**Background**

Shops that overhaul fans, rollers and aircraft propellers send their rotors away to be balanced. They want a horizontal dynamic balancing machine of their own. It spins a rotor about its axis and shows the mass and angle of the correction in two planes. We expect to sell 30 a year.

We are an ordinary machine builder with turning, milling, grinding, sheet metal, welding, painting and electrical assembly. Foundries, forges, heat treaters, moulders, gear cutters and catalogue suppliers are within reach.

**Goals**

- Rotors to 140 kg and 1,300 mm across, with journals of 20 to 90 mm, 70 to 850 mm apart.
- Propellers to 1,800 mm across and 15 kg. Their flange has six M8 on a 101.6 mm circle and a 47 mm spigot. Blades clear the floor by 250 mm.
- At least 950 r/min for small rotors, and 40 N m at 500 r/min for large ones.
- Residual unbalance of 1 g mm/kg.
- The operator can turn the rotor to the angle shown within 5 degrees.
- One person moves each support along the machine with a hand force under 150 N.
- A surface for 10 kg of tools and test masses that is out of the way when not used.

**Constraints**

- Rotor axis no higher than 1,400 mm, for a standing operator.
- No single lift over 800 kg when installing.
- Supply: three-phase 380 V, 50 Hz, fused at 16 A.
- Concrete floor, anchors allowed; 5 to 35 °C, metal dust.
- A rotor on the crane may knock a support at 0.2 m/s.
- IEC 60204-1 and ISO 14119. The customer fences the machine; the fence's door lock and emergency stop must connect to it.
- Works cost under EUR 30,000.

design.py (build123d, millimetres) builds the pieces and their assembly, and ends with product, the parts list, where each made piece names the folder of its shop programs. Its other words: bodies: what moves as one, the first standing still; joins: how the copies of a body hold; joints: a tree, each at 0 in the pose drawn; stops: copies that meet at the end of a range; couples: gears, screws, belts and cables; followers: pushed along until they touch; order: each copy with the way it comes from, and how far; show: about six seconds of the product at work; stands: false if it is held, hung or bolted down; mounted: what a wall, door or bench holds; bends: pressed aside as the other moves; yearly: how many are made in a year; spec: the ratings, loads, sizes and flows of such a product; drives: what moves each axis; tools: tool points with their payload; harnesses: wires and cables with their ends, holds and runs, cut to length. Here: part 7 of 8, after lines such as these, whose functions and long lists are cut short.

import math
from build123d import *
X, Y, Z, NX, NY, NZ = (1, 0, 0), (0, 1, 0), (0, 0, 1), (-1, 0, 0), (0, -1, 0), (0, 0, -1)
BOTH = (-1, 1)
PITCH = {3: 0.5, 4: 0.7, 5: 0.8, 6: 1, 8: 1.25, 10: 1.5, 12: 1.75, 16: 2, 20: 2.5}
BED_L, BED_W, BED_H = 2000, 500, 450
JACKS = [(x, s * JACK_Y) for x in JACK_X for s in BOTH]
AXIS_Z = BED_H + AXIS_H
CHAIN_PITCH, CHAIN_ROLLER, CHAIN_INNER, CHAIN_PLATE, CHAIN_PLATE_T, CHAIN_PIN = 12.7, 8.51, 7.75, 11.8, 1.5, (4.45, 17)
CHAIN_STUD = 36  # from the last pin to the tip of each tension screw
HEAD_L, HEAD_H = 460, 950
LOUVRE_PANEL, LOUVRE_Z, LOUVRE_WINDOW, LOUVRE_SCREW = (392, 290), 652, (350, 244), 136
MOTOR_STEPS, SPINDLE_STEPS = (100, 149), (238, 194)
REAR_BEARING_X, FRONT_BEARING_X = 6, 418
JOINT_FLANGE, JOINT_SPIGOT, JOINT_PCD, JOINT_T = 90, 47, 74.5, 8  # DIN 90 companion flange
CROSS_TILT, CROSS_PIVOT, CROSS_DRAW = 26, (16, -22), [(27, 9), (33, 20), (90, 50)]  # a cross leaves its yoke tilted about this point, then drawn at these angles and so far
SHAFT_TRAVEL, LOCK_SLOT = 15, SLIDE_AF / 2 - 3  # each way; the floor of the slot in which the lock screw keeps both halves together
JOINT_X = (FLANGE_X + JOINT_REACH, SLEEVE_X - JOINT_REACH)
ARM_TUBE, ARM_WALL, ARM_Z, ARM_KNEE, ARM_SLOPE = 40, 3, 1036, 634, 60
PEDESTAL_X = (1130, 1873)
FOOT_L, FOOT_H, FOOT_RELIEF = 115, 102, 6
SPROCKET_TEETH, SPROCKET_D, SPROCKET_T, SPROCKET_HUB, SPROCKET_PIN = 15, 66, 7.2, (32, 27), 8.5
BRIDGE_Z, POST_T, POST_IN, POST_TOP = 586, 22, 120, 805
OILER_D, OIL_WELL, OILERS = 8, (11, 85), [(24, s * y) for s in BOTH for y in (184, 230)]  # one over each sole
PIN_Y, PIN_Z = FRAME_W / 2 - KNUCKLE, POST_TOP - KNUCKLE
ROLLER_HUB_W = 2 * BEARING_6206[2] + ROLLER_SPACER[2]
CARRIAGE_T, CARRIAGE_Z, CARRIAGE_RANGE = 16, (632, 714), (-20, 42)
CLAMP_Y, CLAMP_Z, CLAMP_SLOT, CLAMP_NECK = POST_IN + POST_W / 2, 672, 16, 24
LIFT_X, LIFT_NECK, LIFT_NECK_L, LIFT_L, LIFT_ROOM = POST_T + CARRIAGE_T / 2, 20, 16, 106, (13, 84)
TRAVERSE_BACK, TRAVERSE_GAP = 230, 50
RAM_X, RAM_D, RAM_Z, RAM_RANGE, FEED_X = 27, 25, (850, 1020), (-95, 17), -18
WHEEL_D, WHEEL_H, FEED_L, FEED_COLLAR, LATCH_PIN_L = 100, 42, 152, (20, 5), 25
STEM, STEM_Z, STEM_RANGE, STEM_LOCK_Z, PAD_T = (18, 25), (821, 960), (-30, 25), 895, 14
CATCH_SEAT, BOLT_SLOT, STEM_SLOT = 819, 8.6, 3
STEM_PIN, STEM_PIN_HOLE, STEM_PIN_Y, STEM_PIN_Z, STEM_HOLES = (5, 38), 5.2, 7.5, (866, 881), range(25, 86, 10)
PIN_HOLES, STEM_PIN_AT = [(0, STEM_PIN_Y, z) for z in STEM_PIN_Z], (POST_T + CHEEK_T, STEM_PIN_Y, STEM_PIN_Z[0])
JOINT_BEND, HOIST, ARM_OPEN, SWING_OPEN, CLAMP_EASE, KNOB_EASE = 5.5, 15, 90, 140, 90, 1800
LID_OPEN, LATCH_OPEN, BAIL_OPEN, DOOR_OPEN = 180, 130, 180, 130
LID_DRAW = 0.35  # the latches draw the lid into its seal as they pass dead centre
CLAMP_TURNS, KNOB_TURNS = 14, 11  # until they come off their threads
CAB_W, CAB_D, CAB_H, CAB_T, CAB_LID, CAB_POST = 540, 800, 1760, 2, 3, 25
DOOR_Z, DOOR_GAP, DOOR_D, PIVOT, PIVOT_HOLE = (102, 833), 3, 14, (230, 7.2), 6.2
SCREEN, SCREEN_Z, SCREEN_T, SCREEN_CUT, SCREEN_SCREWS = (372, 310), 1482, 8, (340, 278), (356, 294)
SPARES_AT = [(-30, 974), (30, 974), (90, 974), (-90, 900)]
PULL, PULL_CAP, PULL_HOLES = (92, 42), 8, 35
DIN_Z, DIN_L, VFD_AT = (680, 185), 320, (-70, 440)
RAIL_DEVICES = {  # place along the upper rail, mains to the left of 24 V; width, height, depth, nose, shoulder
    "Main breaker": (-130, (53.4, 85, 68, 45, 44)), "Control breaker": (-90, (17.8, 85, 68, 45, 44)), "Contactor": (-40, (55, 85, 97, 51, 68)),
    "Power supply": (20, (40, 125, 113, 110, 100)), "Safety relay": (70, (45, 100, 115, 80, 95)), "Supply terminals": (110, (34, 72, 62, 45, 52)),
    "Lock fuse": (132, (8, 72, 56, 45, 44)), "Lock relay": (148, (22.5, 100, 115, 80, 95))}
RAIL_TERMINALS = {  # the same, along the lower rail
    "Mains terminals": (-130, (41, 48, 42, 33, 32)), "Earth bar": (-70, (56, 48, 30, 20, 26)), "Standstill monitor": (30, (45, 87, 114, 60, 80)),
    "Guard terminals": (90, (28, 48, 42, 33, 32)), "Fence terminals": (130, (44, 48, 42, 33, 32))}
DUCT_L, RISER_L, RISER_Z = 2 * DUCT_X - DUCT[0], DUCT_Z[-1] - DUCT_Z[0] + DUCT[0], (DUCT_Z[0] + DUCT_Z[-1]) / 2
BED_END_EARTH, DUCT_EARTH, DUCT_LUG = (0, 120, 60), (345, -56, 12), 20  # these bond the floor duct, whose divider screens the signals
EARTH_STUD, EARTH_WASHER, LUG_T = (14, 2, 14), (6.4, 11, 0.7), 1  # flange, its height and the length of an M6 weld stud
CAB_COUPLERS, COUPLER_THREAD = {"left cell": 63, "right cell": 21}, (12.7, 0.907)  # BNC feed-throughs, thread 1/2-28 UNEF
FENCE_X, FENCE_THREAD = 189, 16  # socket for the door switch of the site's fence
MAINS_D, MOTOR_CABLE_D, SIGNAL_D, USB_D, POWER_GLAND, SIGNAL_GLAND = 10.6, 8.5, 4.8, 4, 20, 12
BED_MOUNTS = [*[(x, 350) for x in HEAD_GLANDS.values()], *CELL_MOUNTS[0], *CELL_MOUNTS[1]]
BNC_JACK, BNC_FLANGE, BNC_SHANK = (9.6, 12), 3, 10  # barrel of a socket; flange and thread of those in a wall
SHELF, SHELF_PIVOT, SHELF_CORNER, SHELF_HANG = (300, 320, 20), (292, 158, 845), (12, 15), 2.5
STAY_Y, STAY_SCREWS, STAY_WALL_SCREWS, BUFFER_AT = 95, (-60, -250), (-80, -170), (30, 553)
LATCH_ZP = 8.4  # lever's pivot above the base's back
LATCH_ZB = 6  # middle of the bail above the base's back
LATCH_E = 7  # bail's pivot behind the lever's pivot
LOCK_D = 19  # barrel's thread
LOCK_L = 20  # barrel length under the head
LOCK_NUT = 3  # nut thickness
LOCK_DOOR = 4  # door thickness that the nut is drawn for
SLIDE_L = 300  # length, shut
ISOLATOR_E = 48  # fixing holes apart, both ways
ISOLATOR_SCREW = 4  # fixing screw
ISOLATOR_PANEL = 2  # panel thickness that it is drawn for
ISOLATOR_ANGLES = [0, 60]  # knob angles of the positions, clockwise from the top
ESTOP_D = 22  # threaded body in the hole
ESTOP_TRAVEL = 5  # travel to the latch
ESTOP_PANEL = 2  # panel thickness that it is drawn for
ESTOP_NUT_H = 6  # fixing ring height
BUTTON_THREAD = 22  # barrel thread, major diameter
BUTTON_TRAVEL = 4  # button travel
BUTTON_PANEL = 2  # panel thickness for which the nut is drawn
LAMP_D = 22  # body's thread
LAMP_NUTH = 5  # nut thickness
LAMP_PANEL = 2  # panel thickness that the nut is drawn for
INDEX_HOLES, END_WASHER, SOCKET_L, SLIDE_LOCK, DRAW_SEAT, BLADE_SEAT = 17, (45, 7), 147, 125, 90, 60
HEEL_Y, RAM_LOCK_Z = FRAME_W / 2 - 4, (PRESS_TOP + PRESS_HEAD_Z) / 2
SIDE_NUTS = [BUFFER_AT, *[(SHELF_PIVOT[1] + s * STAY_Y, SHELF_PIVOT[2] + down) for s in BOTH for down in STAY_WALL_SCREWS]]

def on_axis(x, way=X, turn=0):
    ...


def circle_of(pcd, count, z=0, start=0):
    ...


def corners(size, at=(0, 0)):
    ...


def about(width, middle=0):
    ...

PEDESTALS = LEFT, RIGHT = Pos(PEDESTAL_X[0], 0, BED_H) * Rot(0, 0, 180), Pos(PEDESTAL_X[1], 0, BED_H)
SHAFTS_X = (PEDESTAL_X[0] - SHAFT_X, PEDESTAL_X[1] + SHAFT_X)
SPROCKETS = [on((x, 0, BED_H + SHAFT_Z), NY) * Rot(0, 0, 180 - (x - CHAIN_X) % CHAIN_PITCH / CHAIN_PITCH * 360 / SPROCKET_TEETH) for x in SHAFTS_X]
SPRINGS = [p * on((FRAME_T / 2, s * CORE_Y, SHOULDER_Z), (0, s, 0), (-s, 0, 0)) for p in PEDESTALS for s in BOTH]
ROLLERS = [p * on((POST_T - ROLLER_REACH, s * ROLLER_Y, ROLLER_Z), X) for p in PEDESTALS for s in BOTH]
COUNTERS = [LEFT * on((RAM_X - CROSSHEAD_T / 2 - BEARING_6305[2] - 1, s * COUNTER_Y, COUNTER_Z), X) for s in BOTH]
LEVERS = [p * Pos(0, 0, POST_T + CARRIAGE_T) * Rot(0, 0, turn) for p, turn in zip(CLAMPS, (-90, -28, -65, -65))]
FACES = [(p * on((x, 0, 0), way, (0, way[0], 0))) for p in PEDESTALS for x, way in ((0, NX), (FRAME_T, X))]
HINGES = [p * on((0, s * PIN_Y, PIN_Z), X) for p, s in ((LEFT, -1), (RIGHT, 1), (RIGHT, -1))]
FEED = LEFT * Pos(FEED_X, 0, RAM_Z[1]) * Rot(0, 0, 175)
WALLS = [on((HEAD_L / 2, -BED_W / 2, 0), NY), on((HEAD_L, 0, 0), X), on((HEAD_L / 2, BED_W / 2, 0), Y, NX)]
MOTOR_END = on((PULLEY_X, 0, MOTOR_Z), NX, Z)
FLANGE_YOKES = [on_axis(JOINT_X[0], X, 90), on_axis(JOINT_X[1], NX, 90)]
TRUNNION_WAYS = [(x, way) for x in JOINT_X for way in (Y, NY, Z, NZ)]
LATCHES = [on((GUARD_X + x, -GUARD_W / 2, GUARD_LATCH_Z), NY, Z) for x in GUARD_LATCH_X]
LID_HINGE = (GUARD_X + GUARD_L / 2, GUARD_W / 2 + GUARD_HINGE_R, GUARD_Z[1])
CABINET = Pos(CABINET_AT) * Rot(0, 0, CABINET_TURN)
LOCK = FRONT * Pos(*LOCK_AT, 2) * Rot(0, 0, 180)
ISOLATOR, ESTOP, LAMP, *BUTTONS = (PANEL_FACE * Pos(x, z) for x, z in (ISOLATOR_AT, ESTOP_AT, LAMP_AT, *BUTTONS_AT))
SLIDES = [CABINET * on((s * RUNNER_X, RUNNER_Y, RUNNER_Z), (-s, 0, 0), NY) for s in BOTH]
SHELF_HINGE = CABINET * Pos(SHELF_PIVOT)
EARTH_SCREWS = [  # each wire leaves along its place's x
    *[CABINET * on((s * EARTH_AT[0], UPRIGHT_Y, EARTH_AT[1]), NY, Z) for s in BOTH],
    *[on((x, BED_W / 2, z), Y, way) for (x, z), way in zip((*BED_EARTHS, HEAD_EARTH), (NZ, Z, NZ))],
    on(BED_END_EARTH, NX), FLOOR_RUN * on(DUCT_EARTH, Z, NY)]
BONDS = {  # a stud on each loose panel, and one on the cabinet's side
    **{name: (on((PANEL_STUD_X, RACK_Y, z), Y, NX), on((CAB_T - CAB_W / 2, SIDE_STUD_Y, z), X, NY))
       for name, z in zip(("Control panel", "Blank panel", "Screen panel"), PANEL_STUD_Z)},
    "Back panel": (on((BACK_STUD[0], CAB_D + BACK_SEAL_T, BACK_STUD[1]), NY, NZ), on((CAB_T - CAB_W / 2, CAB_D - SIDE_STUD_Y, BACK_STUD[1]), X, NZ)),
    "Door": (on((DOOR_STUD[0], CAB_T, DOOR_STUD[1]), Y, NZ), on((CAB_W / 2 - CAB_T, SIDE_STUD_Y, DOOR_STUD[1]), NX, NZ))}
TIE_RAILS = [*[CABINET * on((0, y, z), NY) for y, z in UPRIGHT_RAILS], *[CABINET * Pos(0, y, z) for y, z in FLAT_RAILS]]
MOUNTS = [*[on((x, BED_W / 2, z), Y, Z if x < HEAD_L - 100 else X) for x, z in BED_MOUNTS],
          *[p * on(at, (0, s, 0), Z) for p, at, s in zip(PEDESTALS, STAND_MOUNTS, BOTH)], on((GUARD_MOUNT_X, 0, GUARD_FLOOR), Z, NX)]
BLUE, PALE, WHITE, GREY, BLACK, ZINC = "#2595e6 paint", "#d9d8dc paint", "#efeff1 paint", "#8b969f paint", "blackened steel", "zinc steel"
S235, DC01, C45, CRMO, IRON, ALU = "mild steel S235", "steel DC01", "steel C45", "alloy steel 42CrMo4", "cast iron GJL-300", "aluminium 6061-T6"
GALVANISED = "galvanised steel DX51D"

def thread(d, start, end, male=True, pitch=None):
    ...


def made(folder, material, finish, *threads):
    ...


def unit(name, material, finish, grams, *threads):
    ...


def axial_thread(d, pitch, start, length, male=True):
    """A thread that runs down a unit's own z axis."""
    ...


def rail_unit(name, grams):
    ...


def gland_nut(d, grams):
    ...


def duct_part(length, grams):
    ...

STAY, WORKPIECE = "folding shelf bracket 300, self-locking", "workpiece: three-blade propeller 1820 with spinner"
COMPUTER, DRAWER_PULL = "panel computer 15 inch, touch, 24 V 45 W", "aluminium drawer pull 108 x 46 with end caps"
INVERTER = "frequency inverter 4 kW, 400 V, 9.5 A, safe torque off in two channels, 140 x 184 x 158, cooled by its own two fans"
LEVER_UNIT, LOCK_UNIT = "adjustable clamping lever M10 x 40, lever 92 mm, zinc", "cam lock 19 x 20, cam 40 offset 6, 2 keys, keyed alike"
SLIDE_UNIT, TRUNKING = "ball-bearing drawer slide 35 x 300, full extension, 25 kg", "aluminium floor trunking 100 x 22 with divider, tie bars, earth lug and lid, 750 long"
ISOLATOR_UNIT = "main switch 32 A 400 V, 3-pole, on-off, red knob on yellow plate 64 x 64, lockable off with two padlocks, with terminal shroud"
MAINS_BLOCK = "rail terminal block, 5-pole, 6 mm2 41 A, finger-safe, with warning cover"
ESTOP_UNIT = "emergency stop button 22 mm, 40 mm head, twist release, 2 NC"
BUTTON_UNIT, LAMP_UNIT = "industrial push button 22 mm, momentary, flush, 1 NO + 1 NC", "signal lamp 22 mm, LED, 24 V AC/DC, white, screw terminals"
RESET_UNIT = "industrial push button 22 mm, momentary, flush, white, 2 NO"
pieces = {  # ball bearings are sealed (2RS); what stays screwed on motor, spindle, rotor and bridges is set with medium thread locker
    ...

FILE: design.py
    "Signal gland nut": gland_nut(SIGNAL_GLAND, 3),
    "Cell coupler": unit("insulated BNC bulkhead adapter, socket to socket, thread 1/2-28", "brass, nickel plated", "nickel", 18, axial_thread(*COUPLER_THREAD, 0, BNC_SHANK)),
    "Coupler nut": unit("thin nut 1/2-28 UNEF", "brass, nickel plated", "nickel", 2.5, thread(COUPLER_THREAD[0], (0, 0, 0), (0, 0, 3), False, COUPLER_THREAD[1])),
    "Fence socket": unit("panel socket M12, 12-pole, thread M16 x 1.5, with 1 m of cable", "brass, nickel plated", "nickel", 22, thread(FENCE_THREAD, (0, 0, 0), (0, 0, -10), pitch=1.5)),
    "Fence socket nut": gland_nut(FENCE_THREAD, 4),
    "Filter fan": unit("cabinet filter fan, blowing in, cut-out 124, 55 m3/h, 24 V 6 W", "abs v0", "light grey plastic", 800),
    "Outlet filter": unit("louvred air outlet with filter mat, to snap into a 124 square", "abs v0", "light grey plastic", 250),
    "Cabinet plate": made("cabinet_plate", "aluminium 5052-H32", "black paint"),
    "Stay rail": unit(STAY, S235, WHITE, 150),
    "Stay arm": unit(STAY, S235, WHITE, 190, *(thread(5, (SHELF_CORNER[0] - CAB_T, 0, z), (SHELF_CORNER[0] - CAB_T - 12, 0, z), False) for z in STAY_SCREWS)),
    "Stay screw": {"bought": "ISO7380 M5x8", "finish": ZINC},
    "Shelf": made("shelf", DC01, PALE),
    "Shelf screw": {"bought": "ISO7380 M5x12", "finish": ZINC},
    "Shelf buffer": unit("rubber buffer 14 x 45 with M5 stud", "rubber NBR", "black rubber", 10, thread(5, (0, 0, 0), (0, 0, -6))),
    "Door": made("door", DC01, PALE),
    "Door seal": unit("self-adhesive hollow foam section 12 x 28, 2.4 m", "EPDM foam", "black rubber", 110),
    "Pivot screw": unit("shoulder screw 6 x 4.4, M5", C45, ZINC, 3, thread(5, (0, 0, 0), (0, 0, -8))),
    "Pivot nut": {"bought": "ISO4032 M5", "finish": ZINC},
    "Pivot washer": unit("nylon washer 6.2 x 11 x 2", "PA6", "white plastic", 0.2),
    "Lock plate": made("lock_plate", "stainless steel 304", "stainless steel"),
    "Lock barrel": unit(LOCK_UNIT, "zinc die-cast", "chrome", 20.8, axial_thread(LOCK_D, 1, 0, LOCK_L)),
    "Lock plug": unit(LOCK_UNIT, "zinc die-cast, with a zinc steel cam", ZINC, 28),
    "Lock nut": unit(LOCK_UNIT, ZINC, ZINC, 3.2, axial_thread(LOCK_D, 1, LOCK_DOOR, LOCK_NUT, False)),
    "Warning sign": unit("self-adhesive warning triangle 70", "PVC", "yellow plastic", 2),
    "Screen panel": made("screen_panel", DC01, PALE),
    "Blank panel": made("blank_panel", DC01, PALE),
    "Control panel": made("control_panel", DC01, PALE),
    "Rack screw": {"bought": "ISO7380 M5x8", "finish": BLACK},
    "Rack nut": {"bought": "CLINCH M5", "finish": ZINC},
    "Computer": unit(COMPUTER, ALU, PALE, 4600, *(thread(4, (x, y, 0), (x, y, SCREEN_T - 1), False) for x, y in corners(SCREEN_SCREWS))),
    "Display frame": unit(COMPUTER, "ABS", "#55565c plastic", 40),
    "Display": unit(COMPUTER, "glass", "#dfeaf5 plastic", 260),
    "Computer screw": {"bought": "ISO7380 M4x8", "finish": ZINC},
    "Unit chassis": made("unit_chassis", DC01, PALE),
    "Unit lid": made("unit_lid", GALVANISED, ZINC),
    "Unit lid screw": {"bought": "ISO7380 M4x8", "finish": ZINC},
    "Board standoff": {"bought": "STANDOFF M3x12"},
    "Measuring board": made("measuring_board", "FR4", "green plastic"),
    "BNC socket": unit("BNC board socket, right-angled, insulated, B6252HB-NPP3G-50", "brass, nickel plated", "nickel", 9),
    "Board screw": {"bought": "ISO7380 M3x8", "finish": ZINC},
    "Drawer": made("drawer", DC01, PALE),
    "Drawer front": made("drawer_front", DC01, PALE),
    "Pull": unit(DRAWER_PULL, ALU, "aluminium", 80, *(thread(4, (s * PULL_HOLES, 0, 0), (s * PULL_HOLES, 0, 5), False) for s in BOTH)),
    "Pull cap": unit(DRAWER_PULL, "ABS", "black plastic", 5),
    "Pull screw": {"bought": "ISO7380 M4x8", "finish": ZINC},
    "Grommet": unit("snap-in grommet for a 22 mm hole", "PA6", "black plastic", 1),
    "Keyboard": unit("compact USB keyboard", "ABS", "black plastic", 450),
    "Slide outer rail": unit(SLIDE_UNIT, ZINC, ZINC, 111),
    "Slide middle rail": unit(SLIDE_UNIT, ZINC, ZINC, 105),
    "Slide inner rail": unit(SLIDE_UNIT, ZINC, ZINC, 84),
    "Outer rail screw": {"bought": "ISO7380 M4x6", "finish": ZINC},
    "Inner rail screw": {"bought": "ISO7380 M4x6", "finish": ZINC},
    "Inner rail nut": {"bought": "ISO4032 M4", "finish": ZINC},
    "Isolator plate": unit(ISOLATOR_UNIT, "abs", "yellow plastic", 20),
    "Isolator body": unit(ISOLATOR_UNIT, "pa6", "black plastic", 144,
        *(thread(ISOLATOR_SCREW, (x, y, -ISOLATOR_PANEL), (x, y, -ISOLATOR_PANEL - 12), False) for x, y in corners((ISOLATOR_E, ISOLATOR_E)))),
    "Isolator knob": unit(ISOLATOR_UNIT, "pa6", "red plastic", 16),
    "Isolator shroud": unit(ISOLATOR_UNIT, "pc v0", "yellow plastic", 18),
    "Isolator screw": {"bought": "ISO7380 M4x12", "finish": ZINC},
    "Emergency stop body": unit(ESTOP_UNIT, "pa6", "black plastic", 14, axial_thread(ESTOP_D, 1.5, 0.5, 12.5)),
    "Emergency stop head": unit(ESTOP_UNIT, "pa6", "red plastic", 14),
    "Emergency stop nut": unit(ESTOP_UNIT, "pa6", "grey plastic", 4, axial_thread(ESTOP_D, 1.5, ESTOP_PANEL, ESTOP_NUT_H, False)),
    "Emergency stop contacts": unit(ESTOP_UNIT, "pa6", "grey plastic", 28),
    "Emergency stop disc": unit("self-adhesive emergency stop disc 66", "PVC", "yellow plastic", 2),
    "Button barrel": unit(BUTTON_UNIT, "pa66", "black plastic", 12, axial_thread(BUTTON_THREAD, 1.5, 1, 13)),
    "Button nut": unit(BUTTON_UNIT, "pa66", "grey plastic", 3, axial_thread(BUTTON_THREAD, 1.5, BUTTON_PANEL, 5, False)),
    "Button contacts": unit(BUTTON_UNIT, "pa66", "grey plastic", 30),
    "Start button": unit(BUTTON_UNIT, "pc", "green plastic", 2.5),
    "Stop button": unit(BUTTON_UNIT, "pc", "red plastic", 2.5),
    "Reset barrel": unit(RESET_UNIT, "pa66", "#d9d8dc plastic", 12, axial_thread(BUTTON_THREAD, 1.5, 1, 13)),
    "Reset nut": unit(RESET_UNIT, "pa66", "grey plastic", 3, axial_thread(BUTTON_THREAD, 1.5, BUTTON_PANEL, 5, False)),
    "Reset contacts": unit(RESET_UNIT, "pa66", "grey plastic", 30),
    "Reset button": unit(RESET_UNIT, "pc", "white plastic", 2.5),
    "Lamp body": unit(LAMP_UNIT, "pa6", "black plastic", 13.7, axial_thread(LAMP_D, 1.5, 0, 27)),
    "Lamp lens": unit(LAMP_UNIT, "pc", "white plastic", 3.6),
    "Lamp nut": unit(LAMP_UNIT, "pa6", "black plastic", 2, axial_thread(LAMP_D, 1.5, LAMP_PANEL, LAMP_NUTH, False)),
    "Legend plate": unit("self-adhesive legend plate 27 x 12", "ABS", "black plastic", 0.4),
    "Blanking plug": unit("blanking plug for a 22 mm hole", "PA6", "#d9d8dc plastic", 2),
    "Gear plate": made("gear_plate", GALVANISED, ZINC),
    "Gear plate screw": {"bought": "ISO7380 M6x10", "finish": ZINC},
    "Gear plate nut": {"bought": "CLINCH M6", "finish": ZINC},
    "DIN rail": unit(f"DIN rail 35 x 7.5, {DIN_L} long", GALVANISED, ZINC, 115),
    "DIN rail screw": {"bought": "ISO7380 M5x8", "finish": ZINC},
    "Main breaker": rail_unit("circuit breaker 3-pole C16 400 V", 330),
    "Control breaker": rail_unit("circuit breaker 1-pole C4 230 V", 110),
    "Contactor": rail_unit("contactor 3-pole 25 A, coil 24 V DC with diode, 1 NO auxiliary contact", 290),
    "Safety relay": rail_unit("safety relay 24 V, two channels, monitored manual reset, with two contacts delayed up to 30 s", 350),
    "Lock relay": rail_unit("safety relay 24 V, two channels with cross-fault detection, automatic reset, 3 NO", 190),
    "Standstill monitor": rail_unit("safe standstill monitor 24 V, senses the motor's residual voltage, inputs to 690 V", 325),
    "Lock fuse": rail_unit("rail fuse terminal with fuse 5 x 20, 1 A", 20),
    "Power supply": rail_unit("rail power supply 24 V 5 A 120 W", 432),
    "Supply terminals": rail_unit("rail distribution block, 2 x 8-way, 2.5 mm2 24 A", 50),
    "Mains terminals": rail_unit(MAINS_BLOCK, 70),
    "Mains cover": unit(MAINS_BLOCK, "pc v0", "yellow plastic", 3),
    "Earth bar": rail_unit("rail earth terminal block, 7-way, 16 mm2", 60),
    "Guard terminals": rail_unit("rail terminal block, 6-pole, 1.5 mm2 17 A", 35),
    "Fence terminals": rail_unit("rail terminal block, 10-pole, 1.5 mm2 17 A", 55),
    "Duct": duct_part(DUCT_L, 98),
    "Duct lid": duct_part(DUCT_L, 34),
    "Riser duct": duct_part(RISER_L, 155),
    "Control riser duct": duct_part(RISER_L, 155),
    "Riser lid": duct_part(RISER_L, 56),
    "Duct screw": {"bought": "ISO7380 M4x8", "finish": ZINC},
    "Tie rail": made("tie_rail", S235, GREY),
    "Floor duct": unit(TRUNKING, "aluminium 6063-T6", "aluminium", 950, thread(6, DUCT_EARTH, (*DUCT_EARTH[:2], 0), False)),
    "Floor duct lid": unit(TRUNKING, "aluminium 6063-T6", "aluminium", 280),
    "Earth lock washer": unit("serrated lock washer DIN 6798 A 6.4", "spring steel", ZINC, 0.4),
    "Earth screw": {"bought": "ISO4017 M6x12", "finish": ZINC},
    "Earth locknut": {"bought": "ISO4032 M6", "finish": ZINC},
    "Earth stud": unit("earthing weld stud M6 x 12 with flange", S235, "steel", 5, thread(6, (0, 0, EARTH_STUD[1]), (0, 0, EARTH_STUD[2]))),
    "Earth nut": unit("serrated flange nut DIN 6923 M6", C45, ZINC, 3, thread(6, (0, 0, 0), (0, 0, 6), False)),
    "Tie mount": unit("cable tie saddle 22 x 15, for an M4 screw", "PA6", "black plastic", 2),
    "Tie mount screw": {"bought": "ISO7380 M4x8", "finish": ZINC},
    "Inverter sink": unit(INVERTER, "aluminium", "aluminium", 1035),
    "Inverter housing": unit(INVERTER, "pc-abs v0", "dark grey plastic", 1165),
    "Inverter fan": unit(INVERTER, "PBT-GF30 V0", "black plastic", 25),
    "Inverter screw": {"bought": "ISO7380 M4x8", "finish": ZINC},
    "Inverter stand": made("inverter_stand", GALVANISED, ZINC),
    "Inverter stand screw": {"bought": "ISO7380 M5x8", "finish": ZINC},
    "Resistor rail": made("resistor_rail", S235, GREY),
    "Heat shield": made("heat_shield", GALVANISED, ZINC),
    "Braking resistor": unit("braking resistor 150 ohm 400 W, aluminium housed, with thermal cut-out, NC, 160 C", ALU, "aluminium", 750),
    "Resistor screw": {"bought": "ISO7380 M5x10", "finish": ZINC},
}


def one(*names):
    return [f"{name}-1" for name in names]


def copies(name, count=1, k=0):
    """The k-th set of count copies."""
    return [f"{name}-{k * count + n + 1}" for n in range(count)]


def kit(counts, k=0):
    return [copy for name, count in counts.items() for copy in copies(name, count, k)]


def spot(place, *at):
    return tuple((place * Pos(*at)).position)


def along(place, way, length=1):
    return tuple(((place * Pos(way)).position - place.position) * length)


def joined(how, host, guests):
    return [[guest, host, how] for guest in guests]


def joint(name, kind, parent, place, way, limits=None, **more):
    """Each joint moves the body of its own name."""
    return {"name": name, "type": kind, "on": parent, "moves": name, "at": spot(place), "axis": along(place, way), **({"range": limits} if limits else {}), **more}


def put(what, way=None, travel=40):
    return {"put": [what] if isinstance(what, str) else what, **({"from": way, "travel": travel} if way else {})}


def steer(what, *path):
    return {**put(what), "path": path}


def group(name, *steps):
    return {"group": name, "steps": steps}


def earth_point(panel):
    """The stud and the nut on a loose panel."""
    return kit({"Earth stud": 1, "Earth nut": 1}, list(BONDS).index(panel))


def on_side(name, s):
    """The earth studs or nuts on the cabinet's left (-1) or right (1) side."""
    return [copy for copy, (_, place) in zip(copies(name, len(BONDS), 1), BONDS.values()) if s * place.position.X > 0]


SIDES, STANDS = ("left", "right"), one("Pedestal stand", "Right pedestal stand")
ACROSS, BACK_ACROSS, INTO, OUT = (along(CABINET, way) for way in (X, NX, Y, NY))
TRAVERSE_RATIO = SPROCKET_TEETH * CHAIN_PITCH / 360
TRAVERSE_SPAN = PEDESTAL_X[1] - PEDESTAL_X[0] - TRAVERSE_GAP
TRAVERSE = ((-TRAVERSE_BACK, TRAVERSE_SPAN), (-TRAVERSE_SPAN, BED_L - FOOT_L - PEDESTAL_X[1]))
BELT_RATIO = SPINDLE_STEPS[0] / MOTOR_STEPS[0]
ROTOR_KG = 160
UNLATCHED = {f"{side} {part}": angle for side in SIDES for part, angle in (("latch", LATCH_OPEN), ("bail", BAIL_OPEN))}
LEFT_FREE, RIGHT_FREE = {"latch pin": LATCH_PIN_L}, {"star knob": KNOB_EASE, "swing bolt": SWING_OPEN}
LEFT_OPEN, RIGHT_OPEN = {**LEFT_FREE, "left arm": ARM_OPEN}, {**RIGHT_FREE, "right arm": ARM_OPEN}
OPENED = {**UNLATCHED, "guard lid": LID_OPEN, **LEFT_OPEN, **RIGHT_OPEN}
HOISTED = {**OPENED, "joint shaft": HOIST}  # the rotor hangs clear of the rollers while the pedestals are set

bodies = {
    "frame": one("Bed"),
    "motor": one("Motor shaft", "Motor pulley", "End washer", "End screw"),
    "spindle": [*one("Spindle", "Spindle pulley", "Phase flag", "Bearing spacer", "Spindle nut", "Drive flange", "Dial", "Dial screw", "Flange yoke"),
                *kit({"Spindle bearing inner": 2, "Spindle key": 2, "Flange screw": 4, "Hub retainer": 2, "Retainer screw": 4})],
    "first cross": ["Joint cross-1"],
    "joint shaft": one("Socket yoke", "Slide lock screw"),
    "shaft slide": one("Slide yoke"),
    "second cross": ["Joint cross-2"],
    "rotor": [*kit({"Flange yoke": 1, "Flange screw": 4}, 1), *one("Drive sleeve", "Arbor", "Arbor key", "Hub adapter", "Draw screw", "Propeller hub", "Propeller spinner"),
              *kit({"Driving screw": 2, "Propeller bolt": 6, "Propeller blade": 3})],
    "left arm": [*one("Press arm", "Ram lock"), *copies("Ram bush", 2)],
    "latch pin": one("Latch pin"),
    "ram": [*one("Ram", "Crosshead", "Crosshead pin", "Ram link", "Ram link screw"), *kit({"Counter-roller inner": 2, "Counter-roller shim": 2, "Counter-roller pin": 2})],
    "handwheel": one("Feed screw", "Handwheel", "Handwheel pin"),
    "right arm": [*one("Catch hinge block", "Catch foot block", "Catch guide", "Stem screw"), *kit({"Catch cheek": 2, "Cheek screw": 12})],
    "catch": one("Catch stem", "Catch pad", "Pad washer", "Pad screw"),
    "stem pin": one("Stem pin"),
    "swing bolt": one("Swing bolt"),
    "star knob": one("Star knob"),
    "guard lid": [*one("Guard lid", "Lid hinge leaf", "Guard tongue"), "Switch pad-2", *kit({"Latch keeper": 2, "Keeper screw": 4, "Keeper nut": 4}),
                  *copies("Guard switch screw", 2, 1)],
    "door": [*one("Door", "Door seal", "Lock plate", "Lock barrel", "Lock nut", "Warning sign"), *earth_point("Door")],
    "lock": one("Lock plug"),
    "drawer": [*one("Drawer", "Drawer front", "Pull", "Keyboard", "Grommet"),
               *kit({"Pull cap": 2, "Pull screw": 2, "Slide inner rail": 2, "Inner rail screw": 4, "Inner rail nut": 4})],
    "shelf": kit({"Shelf": 1, "Stay arm": 2, "Shelf screw": 4}),
    "main switch": one("Isolator knob"),
    "emergency stop": one("Emergency stop head"),
    "start": one("Start button"),
    "stop": one("Stop button"),
    "reset": one("Reset button"),
}
CUP_YOKES = [("Socket yoke-1", "joint shaft"), ("Flange yoke-1", "spindle"), ("Slide yoke-1", "shaft slide"), ("Flange yoke-2", "rotor")]
for k, (_, body) in enumerate(CUP_YOKES):
    bodies[body] += kit({"Needle cup": 2, "Cup circlip": 2}, k)
for k, side in enumerate(SIDES):
    bodies[f"{side} pedestal"] = kit({"Cell socket": 1, "Pedestal bolt": 2, "Pedestal washer": 2, "Pedestal T-nut": 2, "Traverse bush": 2, "Spring plate": 2,
                                      "Spring plate screw": 8, "Bridge": 1, "Post": 2, "Post dowel": 4, "Inner post screw": 2, "Outer post screw": 2,
                                      "Journal scale": 1, "Force cell": 1, "Disc stack": 1, "Preload rod": 2, "Rod nut": 2, "Pedestal cover": 2,
                                      "Pedestal cover screw": 6, "Nut keeper screw": 1, "Nut keeper washer": 1, "Hinge pin": 1, "Hinge clip": 1,
                                      "Way wiper": 4, "Oiler": len(OILERS), "Bridge dowel": 8}, k)
    bodies[f"{side} pedestal"].insert(0, STANDS[k])
    bodies[f"{side} traverse"] = kit({"Traverse shaft": 1, "Traverse head": 1, "Traverse head pin": 1, "Sprocket": 1, "Sprocket pin": 1}, k)
    bodies[f"{side} carriage"] = kit({"Carriage": 1, "Roller bearing inner": 4, "Roller spacer": 4, "Roller pin": 2, "Roller washer": 2, "Roller nut": 2, "Clamp nut": 2,
                                      "Height screw": 1, "Height screw pin": 1}, k)
    bodies[f"{side} height nut"] = copies("Height nut", 1, k)
    bodies[f"{side} latch"], bodies[f"{side} bail"] = copies("Latch lever", 1, k), copies("Latch bail", 1, k)
    bodies[f"{side} rail"] = copies("Slide middle rail", 1, k)
    bodies[f"counter-roller {k + 1}"] = copies("Counter-roller outer", 1, k)
for k, side in enumerate(SIDES, len(BED_MOUNTS)):
    bodies[f"{side} pedestal"] += kit({"Tie mount": 1, "Tie mount screw": 1}, k)
bodies["right pedestal"] += ["Hinge pin-3", "Hinge clip-3", *copies("Buffer pin", 2)]
for k in range(len(ROLLERS)):
    bodies[f"roller {k + 1}"] = kit({"Roller": 1, "Roller bearing outer": 2}, k)
    bodies[f"clamp {k + 1}"] = kit({"Clamping lever stud": 1, "Clamping lever": 1}, k)

joins = [  # bought bushes, seals, dowels, spring pins and clinch nuts are drawn at their holes' size, without their oversize
    *joined("weld", "Head base-1", one("Head front", "Head nose wall", "Head back", "Head belt wall", "Rocker lug")),
    *joined("weld", "Head top-1", one("Head front", "Head nose wall", "Head back", "Head belt wall")),
    *joined("weld", "Head nose wall-1", one("Head front", "Head back", "Head boss")),
    *joined("weld", "Head belt wall-1", one("Head front", "Head back", "Tension bracket")),
    *joined("weld", "Belt cover-1", one("Cover floor", "Cover ledge")),
    *joined("weld", "Hood band-1", one("Cover ledge", "Hood end")),
    *joined("press", "Spindle-1", copies("Spindle bearing inner", 2)),
    *joined("press", "Head base-1", copies("Head pin", 2)),
    ["Front seal-1", "Front cap-1", "press"], ["Rear seal-1", "Rear cap-1", "press"],
    *[join for k, (host, _) in enumerate(CUP_YOKES) for join in joined("press", host, copies("Needle cup", 2, k)) + joined("snap", host, copies("Cup circlip", 2, k))],
    *joined("weld", "Guard arm-1", one("Guard foot", "Guard strut")),
    *joined("weld", "Guard tray-1", [*one("Guard strut", "Tray hinge leaf", "Switch pad"), *copies("Latch base", 2)]),
    *joined("weld", "Guard lid-1", ["Lid hinge leaf-1", "Switch pad-2"]), ["Guard seal-1", "Guard tray-1", "glue"],
    ["Guard grommet-1", "Guard tray-1", "snap"], ["Tie mount nut-1", "Guard tray-1", "press"],
    *[join for k in range(2) for join in joined("press", STANDS[k], copies("Traverse bush", 2, k)) + joined("press", f"Sprocket-{k + 1}",
        copies("Sprocket pin", 1, k))],
    *[[f"{pin}-{k}", f"{host}-{k}", "press"] for k in (1, 2) for pin, host in (
        ("Sprocket pin", "Traverse shaft"), ("Traverse head pin", "Traverse shaft"), ("Traverse head pin", "Traverse head"),
        ("Height screw pin", "Height screw"), ("Height screw pin", "Carriage"))],
    *[join for k in range(2) for how, guests in (("glue", copies("Way wiper", 4, k)), ("press", copies("Oiler", len(OILERS), k)))
        for join in joined(how, STANDS[k], guests)],
    *[join for k in range(2) for join in joined("press", f"Bridge-{k + 1}", copies("Post dowel", 4, k))],
    *[join for j in range(len(SPRINGS)) for end, host in enumerate((STANDS[j // 2], f"Bridge-{j // 2 + 1}"))
        for join in joined("press", host, copies("Bridge dowel", 2, 2 * j + end))],
    ["Journal scale-1", "Post-2", "glue"], ["Journal scale-2", "Post-3", "glue"],
    ["Crosshead pin-1", "Crosshead-1", "press"], ["Crosshead pin-1", "Ram-1", "press"], *joined("press", "Press arm-1", copies("Ram bush", 2)),
    *[join for k in range(4) for join in joined("press", f"Roller-{k + 1}", copies("Roller bearing outer", 2, k))],
    *[[f"Hinge clip-{k}", f"Hinge pin-{k}", "snap"] for k in (1, 2, 3)],
    ["Handwheel pin-1", "Feed screw-1", "press"], ["Handwheel pin-1", "Handwheel-1", "press"],
    *[join for side in SIDES for join in joined("weld", f"Cabinet {side}-1",
        one("Cabinet floor", "Cabinet roof", "Plinth rail", "Middle rail", "Head rail", "Back rail", "Gland rail", f"Rack angle {side}", f"Upright {side}"))],
    *[join for side, s in zip(SIDES, BOTH) for join in joined("weld", f"Cabinet {side}-1", on_side("Earth stud", s))],

    *[[earth_point(panel)[0], f"{panel}-1", "weld"] for panel in BONDS],
    *[join for k, side in enumerate(SIDES) for join in joined("weld", f"Slide bearer-{k + 1}", one(f"Rack angle {side}", f"Upright {side}"))],
    *joined("press", "Cabinet left-1", copies("Back nut", 4)), *joined("press", "Cabinet right-1", copies("Back nut", 4, 1) + copies("Side nut", len(SIDE_NUTS))),
    *joined("weld", "Door stop-1", one("Cabinet left", "Cabinet right", "Plinth rail", "Middle rail")), *joined("weld", "Cabinet roof-1", copies("Roof nut", 4)),
    ["Door seal-1", "Door-1", "glue"], ["Back seal-1", "Back panel-1", "glue"], *joined("solder", "Measuring board-1", copies("BNC socket", 2)),
    ["Unit chassis-1", "Blank panel-1", "weld"], ["Drawer-1", "Drawer front-1", "weld"], ["Keyboard-1", "Drawer-1", "rests"], ["Grommet-1", "Drawer-1", "snap"],
    *joined("press", "Unit chassis-1", copies("Board standoff", 4)), ["Lamp lens-1", "Lamp body-1", "press"],
    ["Filter fan-1", "Cabinet right-1", "snap"], ["Outlet filter-1", "Cabinet left-1", "snap"],
    ["Isolator shroud-1", "Isolator body-1", "snap"], ["Mains cover-1", "Mains terminals-1", "snap"],
    *joined("glue", "Computer-1", one("Display", "Display frame")), ["Cabinet plate-1", "Plinth rail-1", "glue"], ["Warning sign-1", "Door-1", "glue"],
    *joined("glue", "Control panel-1", ["Emergency stop disc-1", *copies("Legend plate", 4)]),
    *joined("snap", "Control panel-1", copies("Blanking plug", len(SPARES_AT))),
    *joined("snap", "DIN rail-1", one(*RAIL_DEVICES)), *joined("snap", "DIN rail-2", one(*RAIL_TERMINALS)),
    *[[f"Duct lid-{k}", f"Duct-{k}", "snap"] for k in (1, 2, 3)], ["Riser lid-1", "Riser duct-1", "snap"], ["Riser lid-2", "Control riser duct-1", "snap"],
    ["Floor duct lid-1", "Floor duct-1", "snap"],
    *[join for side in SIDES for join in joined("weld", f"Cabinet {side}-1", kit({"Tie rail": len(TIE_RAILS), "Resistor rail": 2}))],
]

joints = [  # pedestal bolts, ram lock, stem screw and slide lock screw are slackened before their slides move, and have no joints
    joint("spindle", "hinge", "frame", on_axis(FRONT_BEARING_X), Z),
    # The motor plate swings only to fit or shift the belts; it stands locked by the nuts of its eye bolt, and its hinge has no joint
    joint("motor", "hinge", "frame", MOTOR_END, NZ),
    # Uncoupled, each cross bends 15 degrees every way; listed is what rollers and posts leave to the coupled rotor
    joint("first cross", "hinge", "spindle", Pos(JOINT_X[0], 0, AXIS_Z), Z, (-HOIST, JOINT_BEND), after=HOISTED),
    joint("joint shaft", "hinge", "first cross", Pos(JOINT_X[0], 0, AXIS_Z), NY, (0, HOIST), after=OPENED),
    joint("shaft slide", "slide", "joint shaft", on_axis(JOINT_X[0] + SLIDE_LOCK), Z, about(2 * SHAFT_TRAVEL), holds_by=one("Slide lock screw", "Slide yoke")),
    joint("second cross", "hinge", "shaft slide", Pos(JOINT_X[1], 0, AXIS_Z), NY, (0, HOIST), after=OPENED),
    joint("rotor", "hinge", "second cross", Pos(JOINT_X[1], 0, AXIS_Z), Z, (-HOIST, JOINT_BEND), after=HOISTED),
]
couples = [{"follows": "motor", "drive": "spindle", "between": one("Motor pulley", "Spindle pulley"), "belt": "Belt-1"}]  # two belts share the pull
for k, (side, place) in enumerate(zip(SIDES, PEDESTALS)):
    pedestal, carriage, pair = f"{side} pedestal", f"{side} carriage", (2 * k + 1, 2 * k + 2)
    joints += [
        joint(pedestal, "slide", "frame", Pos(SHAFTS_X[k], 0, BED_H), X, TRAVERSE[k], holds_by=[f"Pedestal T-nut-{pair[0]}", "Bed-1"]),
        joint(f"{side} traverse", "hinge", pedestal, SPROCKETS[k], NZ, [end / TRAVERSE_RATIO for end in TRAVERSE[k]], after=HOISTED),
        joint(carriage, "slide", pedestal, place * Pos(LIFT_X, 0, CLAMP_Z), Z, CARRIAGE_RANGE, holds_by=[f"Carriage-{k + 1}", f"Post-{pair[0]}"]),
        joint(f"{side} height nut", "hinge", pedestal, place * Pos(LIFT_X, 0, BRIDGE_Z), NZ, [end * 360 / PITCH[12] for end in CARRIAGE_RANGE],
            after={**HOISTED, **{f"clamp {n}": CLAMP_EASE for n in pair}}),
        *[joint(f"clamp {n}", "screw", carriage, LEVERS[n - 1], Z, (0, CLAMP_TURNS * 360), pitch=PITCH[10], comes_out=True) for n in pair],
        *[joint(f"roller {n}", "hinge", carriage, Pos(spot(ROLLERS[n - 1], 0, 0, ROLLER_HUB_W / 2)), X) for n in pair],
        joint(f"{side} latch", "hinge", "frame", LATCHES[k] * Pos(0, 0, LATCH_ZP), Y, (0, LATCH_OPEN), after={"guard lid": -LID_DRAW},
            holds_by=kit({"Latch bail": 1, "Latch keeper": 1}, k)),
        joint(f"{side} bail", "hinge", f"{side} latch", LATCHES[k] * Pos(-LATCH_E, 0, LATCH_ZB), NY, (0, BAIL_OPEN)),
    ]
    couples += [
        {"follows": pedestal, "drive": f"{side} traverse", "ratio": TRAVERSE_RATIO, "between": ["Chain-1", f"Sprocket-{k + 1}"]},
        {"follows": carriage, "drive": f"{side} height nut", "ratio": PITCH[12] / 360, "between": kit({"Height screw": 1, "Height nut": 1}, k)},
        *[{"follows": f"roller {n}", "drive": "spindle", "between": [f"Roller-{n}", "Arbor-1"], "friction": True} for n in pair],
        {"follows": f"counter-roller {k + 1}", "drive": "spindle", "between": [f"Counter-roller outer-{k + 1}", "Arbor-1"], "friction": True},
    ]
joints += [
    joint("latch pin", "slide", "left pedestal", LEFT * Pos(POST_T / 2, PIN_Y, PIN_Z), X, (0, LATCH_PIN_L), comes_out=True),
    joint("left arm", "hinge", "left pedestal", LEFT * Pos(POST_T / 2, -PIN_Y, PIN_Z), X, (0, ARM_OPEN), after=LEFT_FREE),
    joint("ram", "slide", "left arm", LEFT * Pos(RAM_X, 0, RAM_LOCK_Z), Z, RAM_RANGE, holds_by=one("Ram lock", "Ram")),
    joint("handwheel", "hinge", "ram", FEED, Z, [end * 360 / PITCH[12] for end in RAM_RANGE], after=LEFT_OPEN),
    *[joint(f"counter-roller {k + 1}", "hinge", "ram", place, NZ) for k, place in enumerate(COUNTERS)],
    joint("swing bolt", "hinge", "right pedestal", RIGHT * Pos(POST_T / 2, -PIN_Y, PIN_Z), X, (0, SWING_OPEN), after={"star knob": KNOB_EASE}),
    joint("star knob", "screw", "swing bolt", RIGHT * Pos(POST_T / 2, -PIN_Y, CATCH_SEAT), Z, (0, KNOB_TURNS * 360), pitch=PITCH[8], comes_out=True),
    joint("right arm", "hinge", "right pedestal", RIGHT * Pos(POST_T / 2, PIN_Y, PIN_Z), NX, (0, ARM_OPEN), after=RIGHT_FREE),
    joint("stem pin", "slide", "right arm", RIGHT * Pos(STEM_PIN_AT), X, (0, STEM_PIN[1]), comes_out=True),
    joint("catch", "slide", "right arm", RIGHT * Pos(POST_T - STEM[0] / 2, 0, STEM_LOCK_Z), Z, STEM_RANGE, after={**RIGHT_OPEN, "stem pin": STEM_PIN[1]},
          holds_by=one("Stem screw", "Catch stem")),
    joint("guard lid", "hinge", "frame", Pos(LID_HINGE), NX, (-LID_DRAW, LID_OPEN), after=UNLATCHED),
    joint("door", "hinge", "frame", CABINET * Pos(*PIVOT, sum(DOOR_Z) / 2), Z, (0, DOOR_OPEN), after={"lock": 90}),
    joint("lock", "hinge", "door", LOCK, Z, (0, 90), holds_by=one("Lock plug", "Lock barrel")),
    *[joint(f"{side} rail", "slide", "frame", place, X, (0, SLIDE_L / 2), **more) for side, place, more in zip(SIDES, SLIDES, ({}, {"after": {"left rail": SLIDE_L / 2}}))],
    joint("drawer", "slide", "left rail", SLIDES[0], X, (0, SLIDE_L / 2), after={f"{side} rail": SLIDE_L / 2 for side in SIDES}),
    joint("shelf", "hinge", "frame", SHELF_HINGE, NY, (0, 90 - SHELF_HANG), holds_by=one("Stay arm", "Stay rail")),
    joint("main switch", "hinge", "frame", ISOLATOR, Z, ISOLATOR_ANGLES, holds_by=one("Isolator knob", "Isolator body")),
    joint("emergency stop", "slide", "frame", ESTOP, NZ, (0, ESTOP_TRAVEL)),
    *[joint(name, "slide", "frame", place, NZ, (0, BUTTON_TRAVEL)) for name, place in zip(("start", "stop", "reset"), BUTTONS)],
]
couples.append({"follows": "ram", "drive": "handwheel", "ratio": PITCH[12] / 360, "between": one("Press arm", "Feed screw")})

followers = [{"joint": f"{side} bail", "between": [*kit({"Latch bail": 1, "Latch keeper": 1, "Keeper screw": 2}, k), "Guard tray-1"], "toward": -1} for k, side in enumerate(SIDES)]

stops = [
    {"joint": "left pedestal", "at": TRAVERSE[0][0], "between": ["Pedestal T-nut-1", "Stop screw-2"]},
    {"joint": "right pedestal", "at": TRAVERSE[1][1], "between": [STANDS[1], "Chain end plate-1"]},
    *[{"joint": f"{side} pedestal", "at": -s * TRAVERSE_SPAN, "between": [STANDS[0], "Buffer pin-1"]} for side, s in zip(SIDES, BOTH)],
    *[{"joint": f"{side} carriage", "at": end, "between": kit({"Clamp nut": 1, "Post": 1}, 2 * k)} for k, side in enumerate(SIDES) for end in CARRIAGE_RANGE],
    *[{"joint": "catch", "at": end, "between": one("Catch stem", "Stem screw")} for end in STEM_RANGE],
    *[{"joint": "shaft slide", "at": s * SHAFT_TRAVEL, "between": one("Slide yoke", "Slide lock screw")} for s in BOTH],
    {"joint": "ram", "at": RAM_RANGE[0], "between": one("Feed screw", "Press arm")},
    {"joint": "left arm", "at": ARM_OPEN, "between": one("Press arm", "Post")},
    {"joint": "right arm", "at": ARM_OPEN, "between": ["Catch hinge block-1", "Post-4"]},
]


def bed_steps():
    return [
        put("Bed-1"), *[put(kit({"Jacking screw": 1, "Levelling pad": 1}, k), NZ) for k in range(len(JACKS))],
        put("Nameplate-1", NY), put(copies("Nameplate screw", 4), NY),
        put(copies("Head T-nut", 4), NX, HEAD_L), put(copies("Stop screw", 2), Z, 60), put(copies("Pedestal T-nut", 4), X, BED_L / 2),
        put("Chain block-1", Z), put(copies("Chain block screw", 2), Z), steer("Chain-1", (CHAIN_STUD, 0, 0), (0, 0, 40)),
        put("Chain end plate-1", X), put([*copies("End plate screw", 2), "Chain nut-2"], X), steer("Chain nut-1", (-15, 0, 0), (0, 0, 40))]


def headstock_steps():
    return [
        # The box is welded and stress-relieved; soles and both bores are then machined in one setting. It is slung through its side windows.
        group("head box", put("Head base-1"), put(one("Head nose wall", "Head belt wall"), Z), steer("Head boss-1", (-10, 0, 0), (0, 0, 300)),
            put(one("Rocker lug", "Tension bracket"), Z, HEAD_H), put("Head front-1", NY), put("Head back-1", Y), put("Head top-1", Z),
              *[steer(f"Head pin-{n}", (0, 0, 120), (-s * 80, 0, 0), (0, 150, 0)) for n, s in zip((1, 2), BOTH)]),
        put("@head box", Z),
        *[steer([f"Head bolt-{n}", f"Head bolt-{n + 2}"], (0, 0, 120), (0, s * 150, 0)) for n, s in zip((1, 2), BOTH)],
        group("tension bolt", put("Tension bolt-1"), *[put(name, Z, 120) for name in ("Tension nut-1", "Tension washer-1", "Tension washer-2", "Tension nut-2")]),
        steer("Motor plate-1", (0, -40, 0), (70, 0, 0), (0, -BED_W, 0)), steer(copies("Rocker washer", 2), (0, 0, 50), (80, 0, 0), (0, 100, 0)),
        put("Rocker screw-1", NX), steer("Rocker screw-2", (40, 0, 0), (0, 100, 0)), put("@tension bolt", NY, 120), steer("Rocker screw-3", (40, 0, 0), (0, -120, 0)),
        steer(one("Motor housing", "Motor cowl", "Motor shaft"), (0, 0, 5), (-450, 0, 0)), steer(copies("Motor bolt", 4), (0, 0, -48), (-300, 0, 0)),
        *[steer([f"Motor nut-{n}", f"Motor nut-{n + 2}"], (0, 0, 13), (0, s * 45, 0), (-300, 0, 0)) for n, s in zip((1, 2), BOTH)],
        group("front cap", put("Front cap-1"), put("Front seal-1", X)),
        group("rear cap", put("Rear cap-1"), put("Rear seal-1", NX)),
        group("cartridge", put("Spindle-1"), put(one("Spindle bearing inner", "Spindle bearing outer"), NX, 560), put("Bearing spacer-1", NX, 560),
            put("Spindle housing-1", NX, 560),
              put("Wave spring-1", NX, 150), put(["Spindle bearing inner-2", "Spindle bearing outer-2"], NX, 150), put("Spindle nut-1", NX, 150), put("@front cap", X, 70),
              put(copies("Cap screw", 4), X, 70),
              put("@rear cap", NX, 120), put(copies("Cap screw", 4, 1), NX, 120), put(copies("Spindle key", 2), Z, 80)),
        put("@cartridge", NX, 520), put(copies("Housing screw", 6), NX, 130), put("Phase sensor-1", NX, 150), put("Sensor nut-1", NX, 130),
        group("spindle pulley", put("Spindle pulley-1"), put("Phase flag-1", X)),
        put("@spindle pulley", NX, 80), put("Motor pulley-1", NX, 80), put(one("End washer", "Hub retainer"), NX), put(kit({"End screw": 1, "Retainer screw": 2}), NX),
        {"put": copies("Belt", 2), "in_place": "wound"},  # the endless belts are laid over the pulleys with the motor raised
        group("drive flange", put("Drive flange-1"), put("Dial-1", NX), put("Dial screw-1", Z, 100)),
        put("@drive flange", X, 50), put("Hub retainer-2", X), put(copies("Retainer screw", 2, 1), X), put("Dial index-1", X), put(copies("Index screw", 2), X),
        group("belt cover", put("Belt cover-1"), put("Cover floor-1", NZ), put("Cover ledge-1", Z), put("Hood band-1", Z), put("Hood end-1", NX)),
        put("@belt cover", NX, 140), put(copies("Belt cover screw", 6), NX, 180), put(["Motor gland-2", "Signal gland-4", "Signal gland-5"], Y, 70),
        steer("Signal gland-6", (-60, 0, 0), (0, 0, LOUVRE_Z - ARM_Z), (200, 0, 0)),
        *[put(copies(name, len(EARTH_SCREWS))[2:5], Y, 70) for name in ("Earth lock washer", "Earth screw")],
        *louvre_steps(1), *louvre_steps(2)]


def louvre_steps(k):
    return [put(copies(name, count, k), along(WALLS[k], Z), 70) for name, count in (("Louvre panel", 1), ("Louvre screw", 2))]


def round_axis(screws, place, pcd, start, draw):
    """Screws on a circle are brought in from the side, then pushed home."""
    return [steer(screw, (draw, 0, 0), along(place, at, 4)) for screw, at in zip(screws, circle_of(pcd, len(screws), 0, start))]


def threaded_in(what, k, ears, mouth, s):
    """A cross is tilted into its first yoke (1), and the second yoke over the cross (-1), before the cups close their eyes."""
    u, w = Vector(ears), Vector(mouth)
    draws = [(math.radians(angle - CROSS_TILT * (s < 0)), far) for angle, far in CROSS_DRAW]
    pivot = Vector(JOINT_X[k], 0, AXIS_Z) + u * CROSS_PIVOT[0] + w * CROSS_PIVOT[1]
    return {**steer(what, *[tuple((w * math.sin(slope) - u * math.cos(slope)) * s * far) for slope, far in draws]),
            "turn": {"at": tuple(pivot), "axis": tuple(w.cross(u)), "angle": s * CROSS_TILT}}


def cross_steps(k):
    outward, inward = ((NX, X), (X, NX))[k]
    return [threaded_in(f"Joint cross-{k + 1}", k, Y, outward, 1), threaded_in(f"Flange yoke-{k + 1}", k, Z, inward, -1),
            *[put(f"{name}-{n + 1}", TRUNNION_WAYS[n][1], 50) for name in ("Needle cup", "Cup circlip") for n in range(4 * k, 4 * k + 4)]]


def roller_group(k, out, back):
    rings = {"Roller bearing inner": 1, "Roller bearing outer": 1}
    return group(f"roller {k + 1}", put(f"Roller-{k + 1}"), put(kit(rings, 2 * k), back), put(f"Roller spacer-{2 * k + 1}", out), put(kit(rings, 2 * k + 1), out),
                 put(f"Roller pin-{k + 1}", back, 80), put(f"Roller spacer-{2 * k + 2}", out, 45))


def cover_steps(j):
    return [put(copies(name, count, j), along(FACES[j], Z), 90) for name, count in (("Pedestal cover", 1), ("Pedestal cover screw", 3))]


def pedestal_steps(k):
    side, n, pair = SIDES[k], k + 1, (2 * k, 2 * k + 1)
    out, back, *flanks = (along(PEDESTALS[k], way) for way in (X, NX, NY, Y))

    def flank(m):
        j, way = pair[m], flanks[m]
        return [put(f"Preload rod-{j + 1}", way, 170), put(f"Rod nut-{j + 1}", way, 100), put(f"Spring plate-{j + 1}", way, 110),
                put(copies("Spring plate screw", 2, 2 * j), way, 130)]

    return [
        *[roller_group(j, out, back) for j in pair],
        group(f"{side} carriage", put(f"Carriage-{n}"), put(f"Height screw-{n}", NZ), put(f"Height screw pin-{n}", out),
              *[put(f"@roller {j + 1}", back) for j in pair], put(copies("Roller washer", 2, k), out), put(copies("Roller nut", 2, k), out)),
        group(f"{side} bridge", put(f"Bridge-{n}"), put(f"Force cell-{n}", flanks[1], 180), steer(f"Height nut-{n}", (0, 0, 20), along(PEDESTALS[k], X, 50)),
              put(f"Nut keeper washer-{n}", out), put(f"Nut keeper screw-{n}", out), put(copies("Post dowel", 4, k), Z), put(copies("Post", 2, k), Z),
              put(kit({"Inner post screw": 2, "Outer post screw": 2}, k), NZ, 140), put(f"Journal scale-{n}", NY)),
        group(f"{side} traverse", put(f"Traverse shaft-{n}"), put(f"Traverse head-{n}", NY), put(f"Traverse head pin-{n}", along(SPROCKETS[k], Y))),
        group(f"{side} pedestal", put(STANDS[k]), put(f"Cell socket-{n}", Y), *[put(copies("Buffer pin", 2), back)] * k,
              *[put(f"Traverse bush-{j + 1}", way) for j, way in zip(pair, (NY, Y))], put(f"Sprocket-{n}", NZ, 70),
              put(f"@{side} traverse", NY, BED_W + 10), put(copies("Way wiper", 4, k), NZ), steer(copies("Oiler", len(OILERS), k), (0, 0, 15), along(PEDESTALS[k], NX, 50)),
              put(f"Sprocket pin-{n}", along(SPROCKETS[k], (NX, X)[k]), 90), *flank(1),
              put(f"@{side} bridge", Z, 140), put(copies("Spring plate screw", 2, 2 * pair[1] + 1), flanks[1], 130),
              put(f"Disc stack-{n}", out), *flank(0), put(copies("Spring plate screw", 2, 2 * pair[0] + 1), flanks[0], 130),
              *[put(copies("Bridge dowel", 4, j), way, 130) for j, way in zip(pair, flanks)],
              put(f"@{side} carriage", Z, 290), put(copies("Clamp nut", 2, k), back), *[put(kit({"Clamping lever stud": 1, "Clamping lever": 1}, j), out, 120) for j in pair],
              *cover_steps(pair[0])),
        put(f"@{side} pedestal", Z), put(copies("Pedestal washer", 2, k), Z), put(copies("Pedestal bolt", 2, k), Z, 140)]


def rotor_steps():
    return [
        # The joint shaft is balanced with its slide locked, and the arbor with its key, adapter and sleeve on it
        group("joint shaft", put("Socket yoke-1"), *cross_steps(0), put("Slide yoke-1", X, 100), *cross_steps(1), put("Slide lock screw-1", Z)),
        put("@joint shaft", X), *round_axis(copies("Flange screw", 4), FLANGE_YOKES[0], JOINT_PCD, 45, 18),
        group("rotor", put("Arbor-1"), put("Arbor key-1", Z), put("Hub adapter-1", X, 70), put("Draw screw-1", X, 130), put("Drive sleeve-1", NX, 120), put("Driving screw-1", Z),
            put("Driving screw-2", NZ)),
        steer("@rotor", (5, 0, 0), (0, 0, 300)), *round_axis(copies("Flange screw", 4, 1), FLANGE_YOKES[1], JOINT_PCD, 45, -18),
        group("guard lid", put("Guard lid-1"), steer("Switch pad-2", (0, 20, 0), (0, 0, -40)), put(copies("Latch keeper", 2), NY), put(copies("Keeper screw", 4), NY),
              *[steer(what, (0, 20, 0), (0, 0, -40)) for what in (copies("Keeper nut", 4), "Guard tongue-1", copies("Guard switch screw", 2, 1))]),
        group("guard", put("Guard foot-1"), put("Guard arm-1", X), put("Guard strut-1", X), put("Guard tray-1", Z), steer("Switch pad-1", (0, 20, 0), (0, 0, 40)),
              steer("Tie mount nut-1", (0, 0, -5), (120, 0, 0)), *[put(name, Z, 80) for name in ("Guard grommet-1", f"Tie mount-{len(MOUNTS)}", f"Tie mount screw-{len(MOUNTS)}")],
              put("Guard seal-1", Z), *[steer(what, (0, 25, 0), (0, 0, 80)) for what in ("Guard switch-1", copies("Guard switch screw", 2))]),
        steer("@guard", (5, 0, 0), (0, 0, -120), (0, -400, 0)), *[steer(copies("Guard foot screw", 2, k), (25, 0, 0), (0, s * 300, 0)) for k, s in enumerate(BOTH)],
        # Hinge and latches are welded on before coating, and the guard is fitted with its lid open
        put(one("Tray hinge leaf", "Lid hinge leaf"), Y), put("@guard lid", Z, 100),
        *[steer(kit({"Latch base": 1, "Latch lever": 1, "Latch bail": 1}, k), (0, 0, 5), (0, -40, 0)) for k in range(2)]]


def hold_down_steps():
    return [
        group("crosshead", put("Crosshead-1"), put(copies("Counter-roller shim", 2), X),
            *[put(kit({"Counter-roller inner": 1, "Counter-roller outer": 1}, k), X) for k in range(2)], put(copies("Counter-roller pin", 2), X)),
        group("left arm", put("Press arm-1"), put("Ram bush-1", NZ), put("Ram bush-2", Z), put("Ram-1", Z, 100),
              put("@crosshead", NZ, 60), put("Crosshead pin-1", NX), put("Feed screw-1", Z, 200),
              put("Ram link-1", Z), put("Ram link screw-1", Z, 50), put("Handwheel-1", Z), put("Handwheel pin-1", along(FEED, Y), 70), put("Ram lock-1", NX)),
        put("@left arm", Z, 60), put("Hinge pin-1", X), put("Latch pin-1", NX),
        group("catch", put("Catch stem-1"), put("Catch pad-1", NZ), put("Pad washer-1", NZ), put("Pad screw-1", NZ)),
        group("right arm", put("Catch cheek-1"), put(one("Catch hinge block", "Catch foot block", "Catch guide"), X), put(copies("Cheek screw", 6), NX), put("@catch", X),
              put("Catch cheek-2", X), put([*copies("Cheek screw", 6, 1), "Stem screw-1", "Stem pin-1"], X)),
        put("Swing bolt-1", Z), put("Hinge pin-3", NX), put("@right arm", Z, 60), put("Hinge pin-2", NX), put("Star knob-1", Z),
        *[put(f"Hinge clip-{k + 1}", along(place, NX), 15) for k, place in enumerate(HINGES)]]
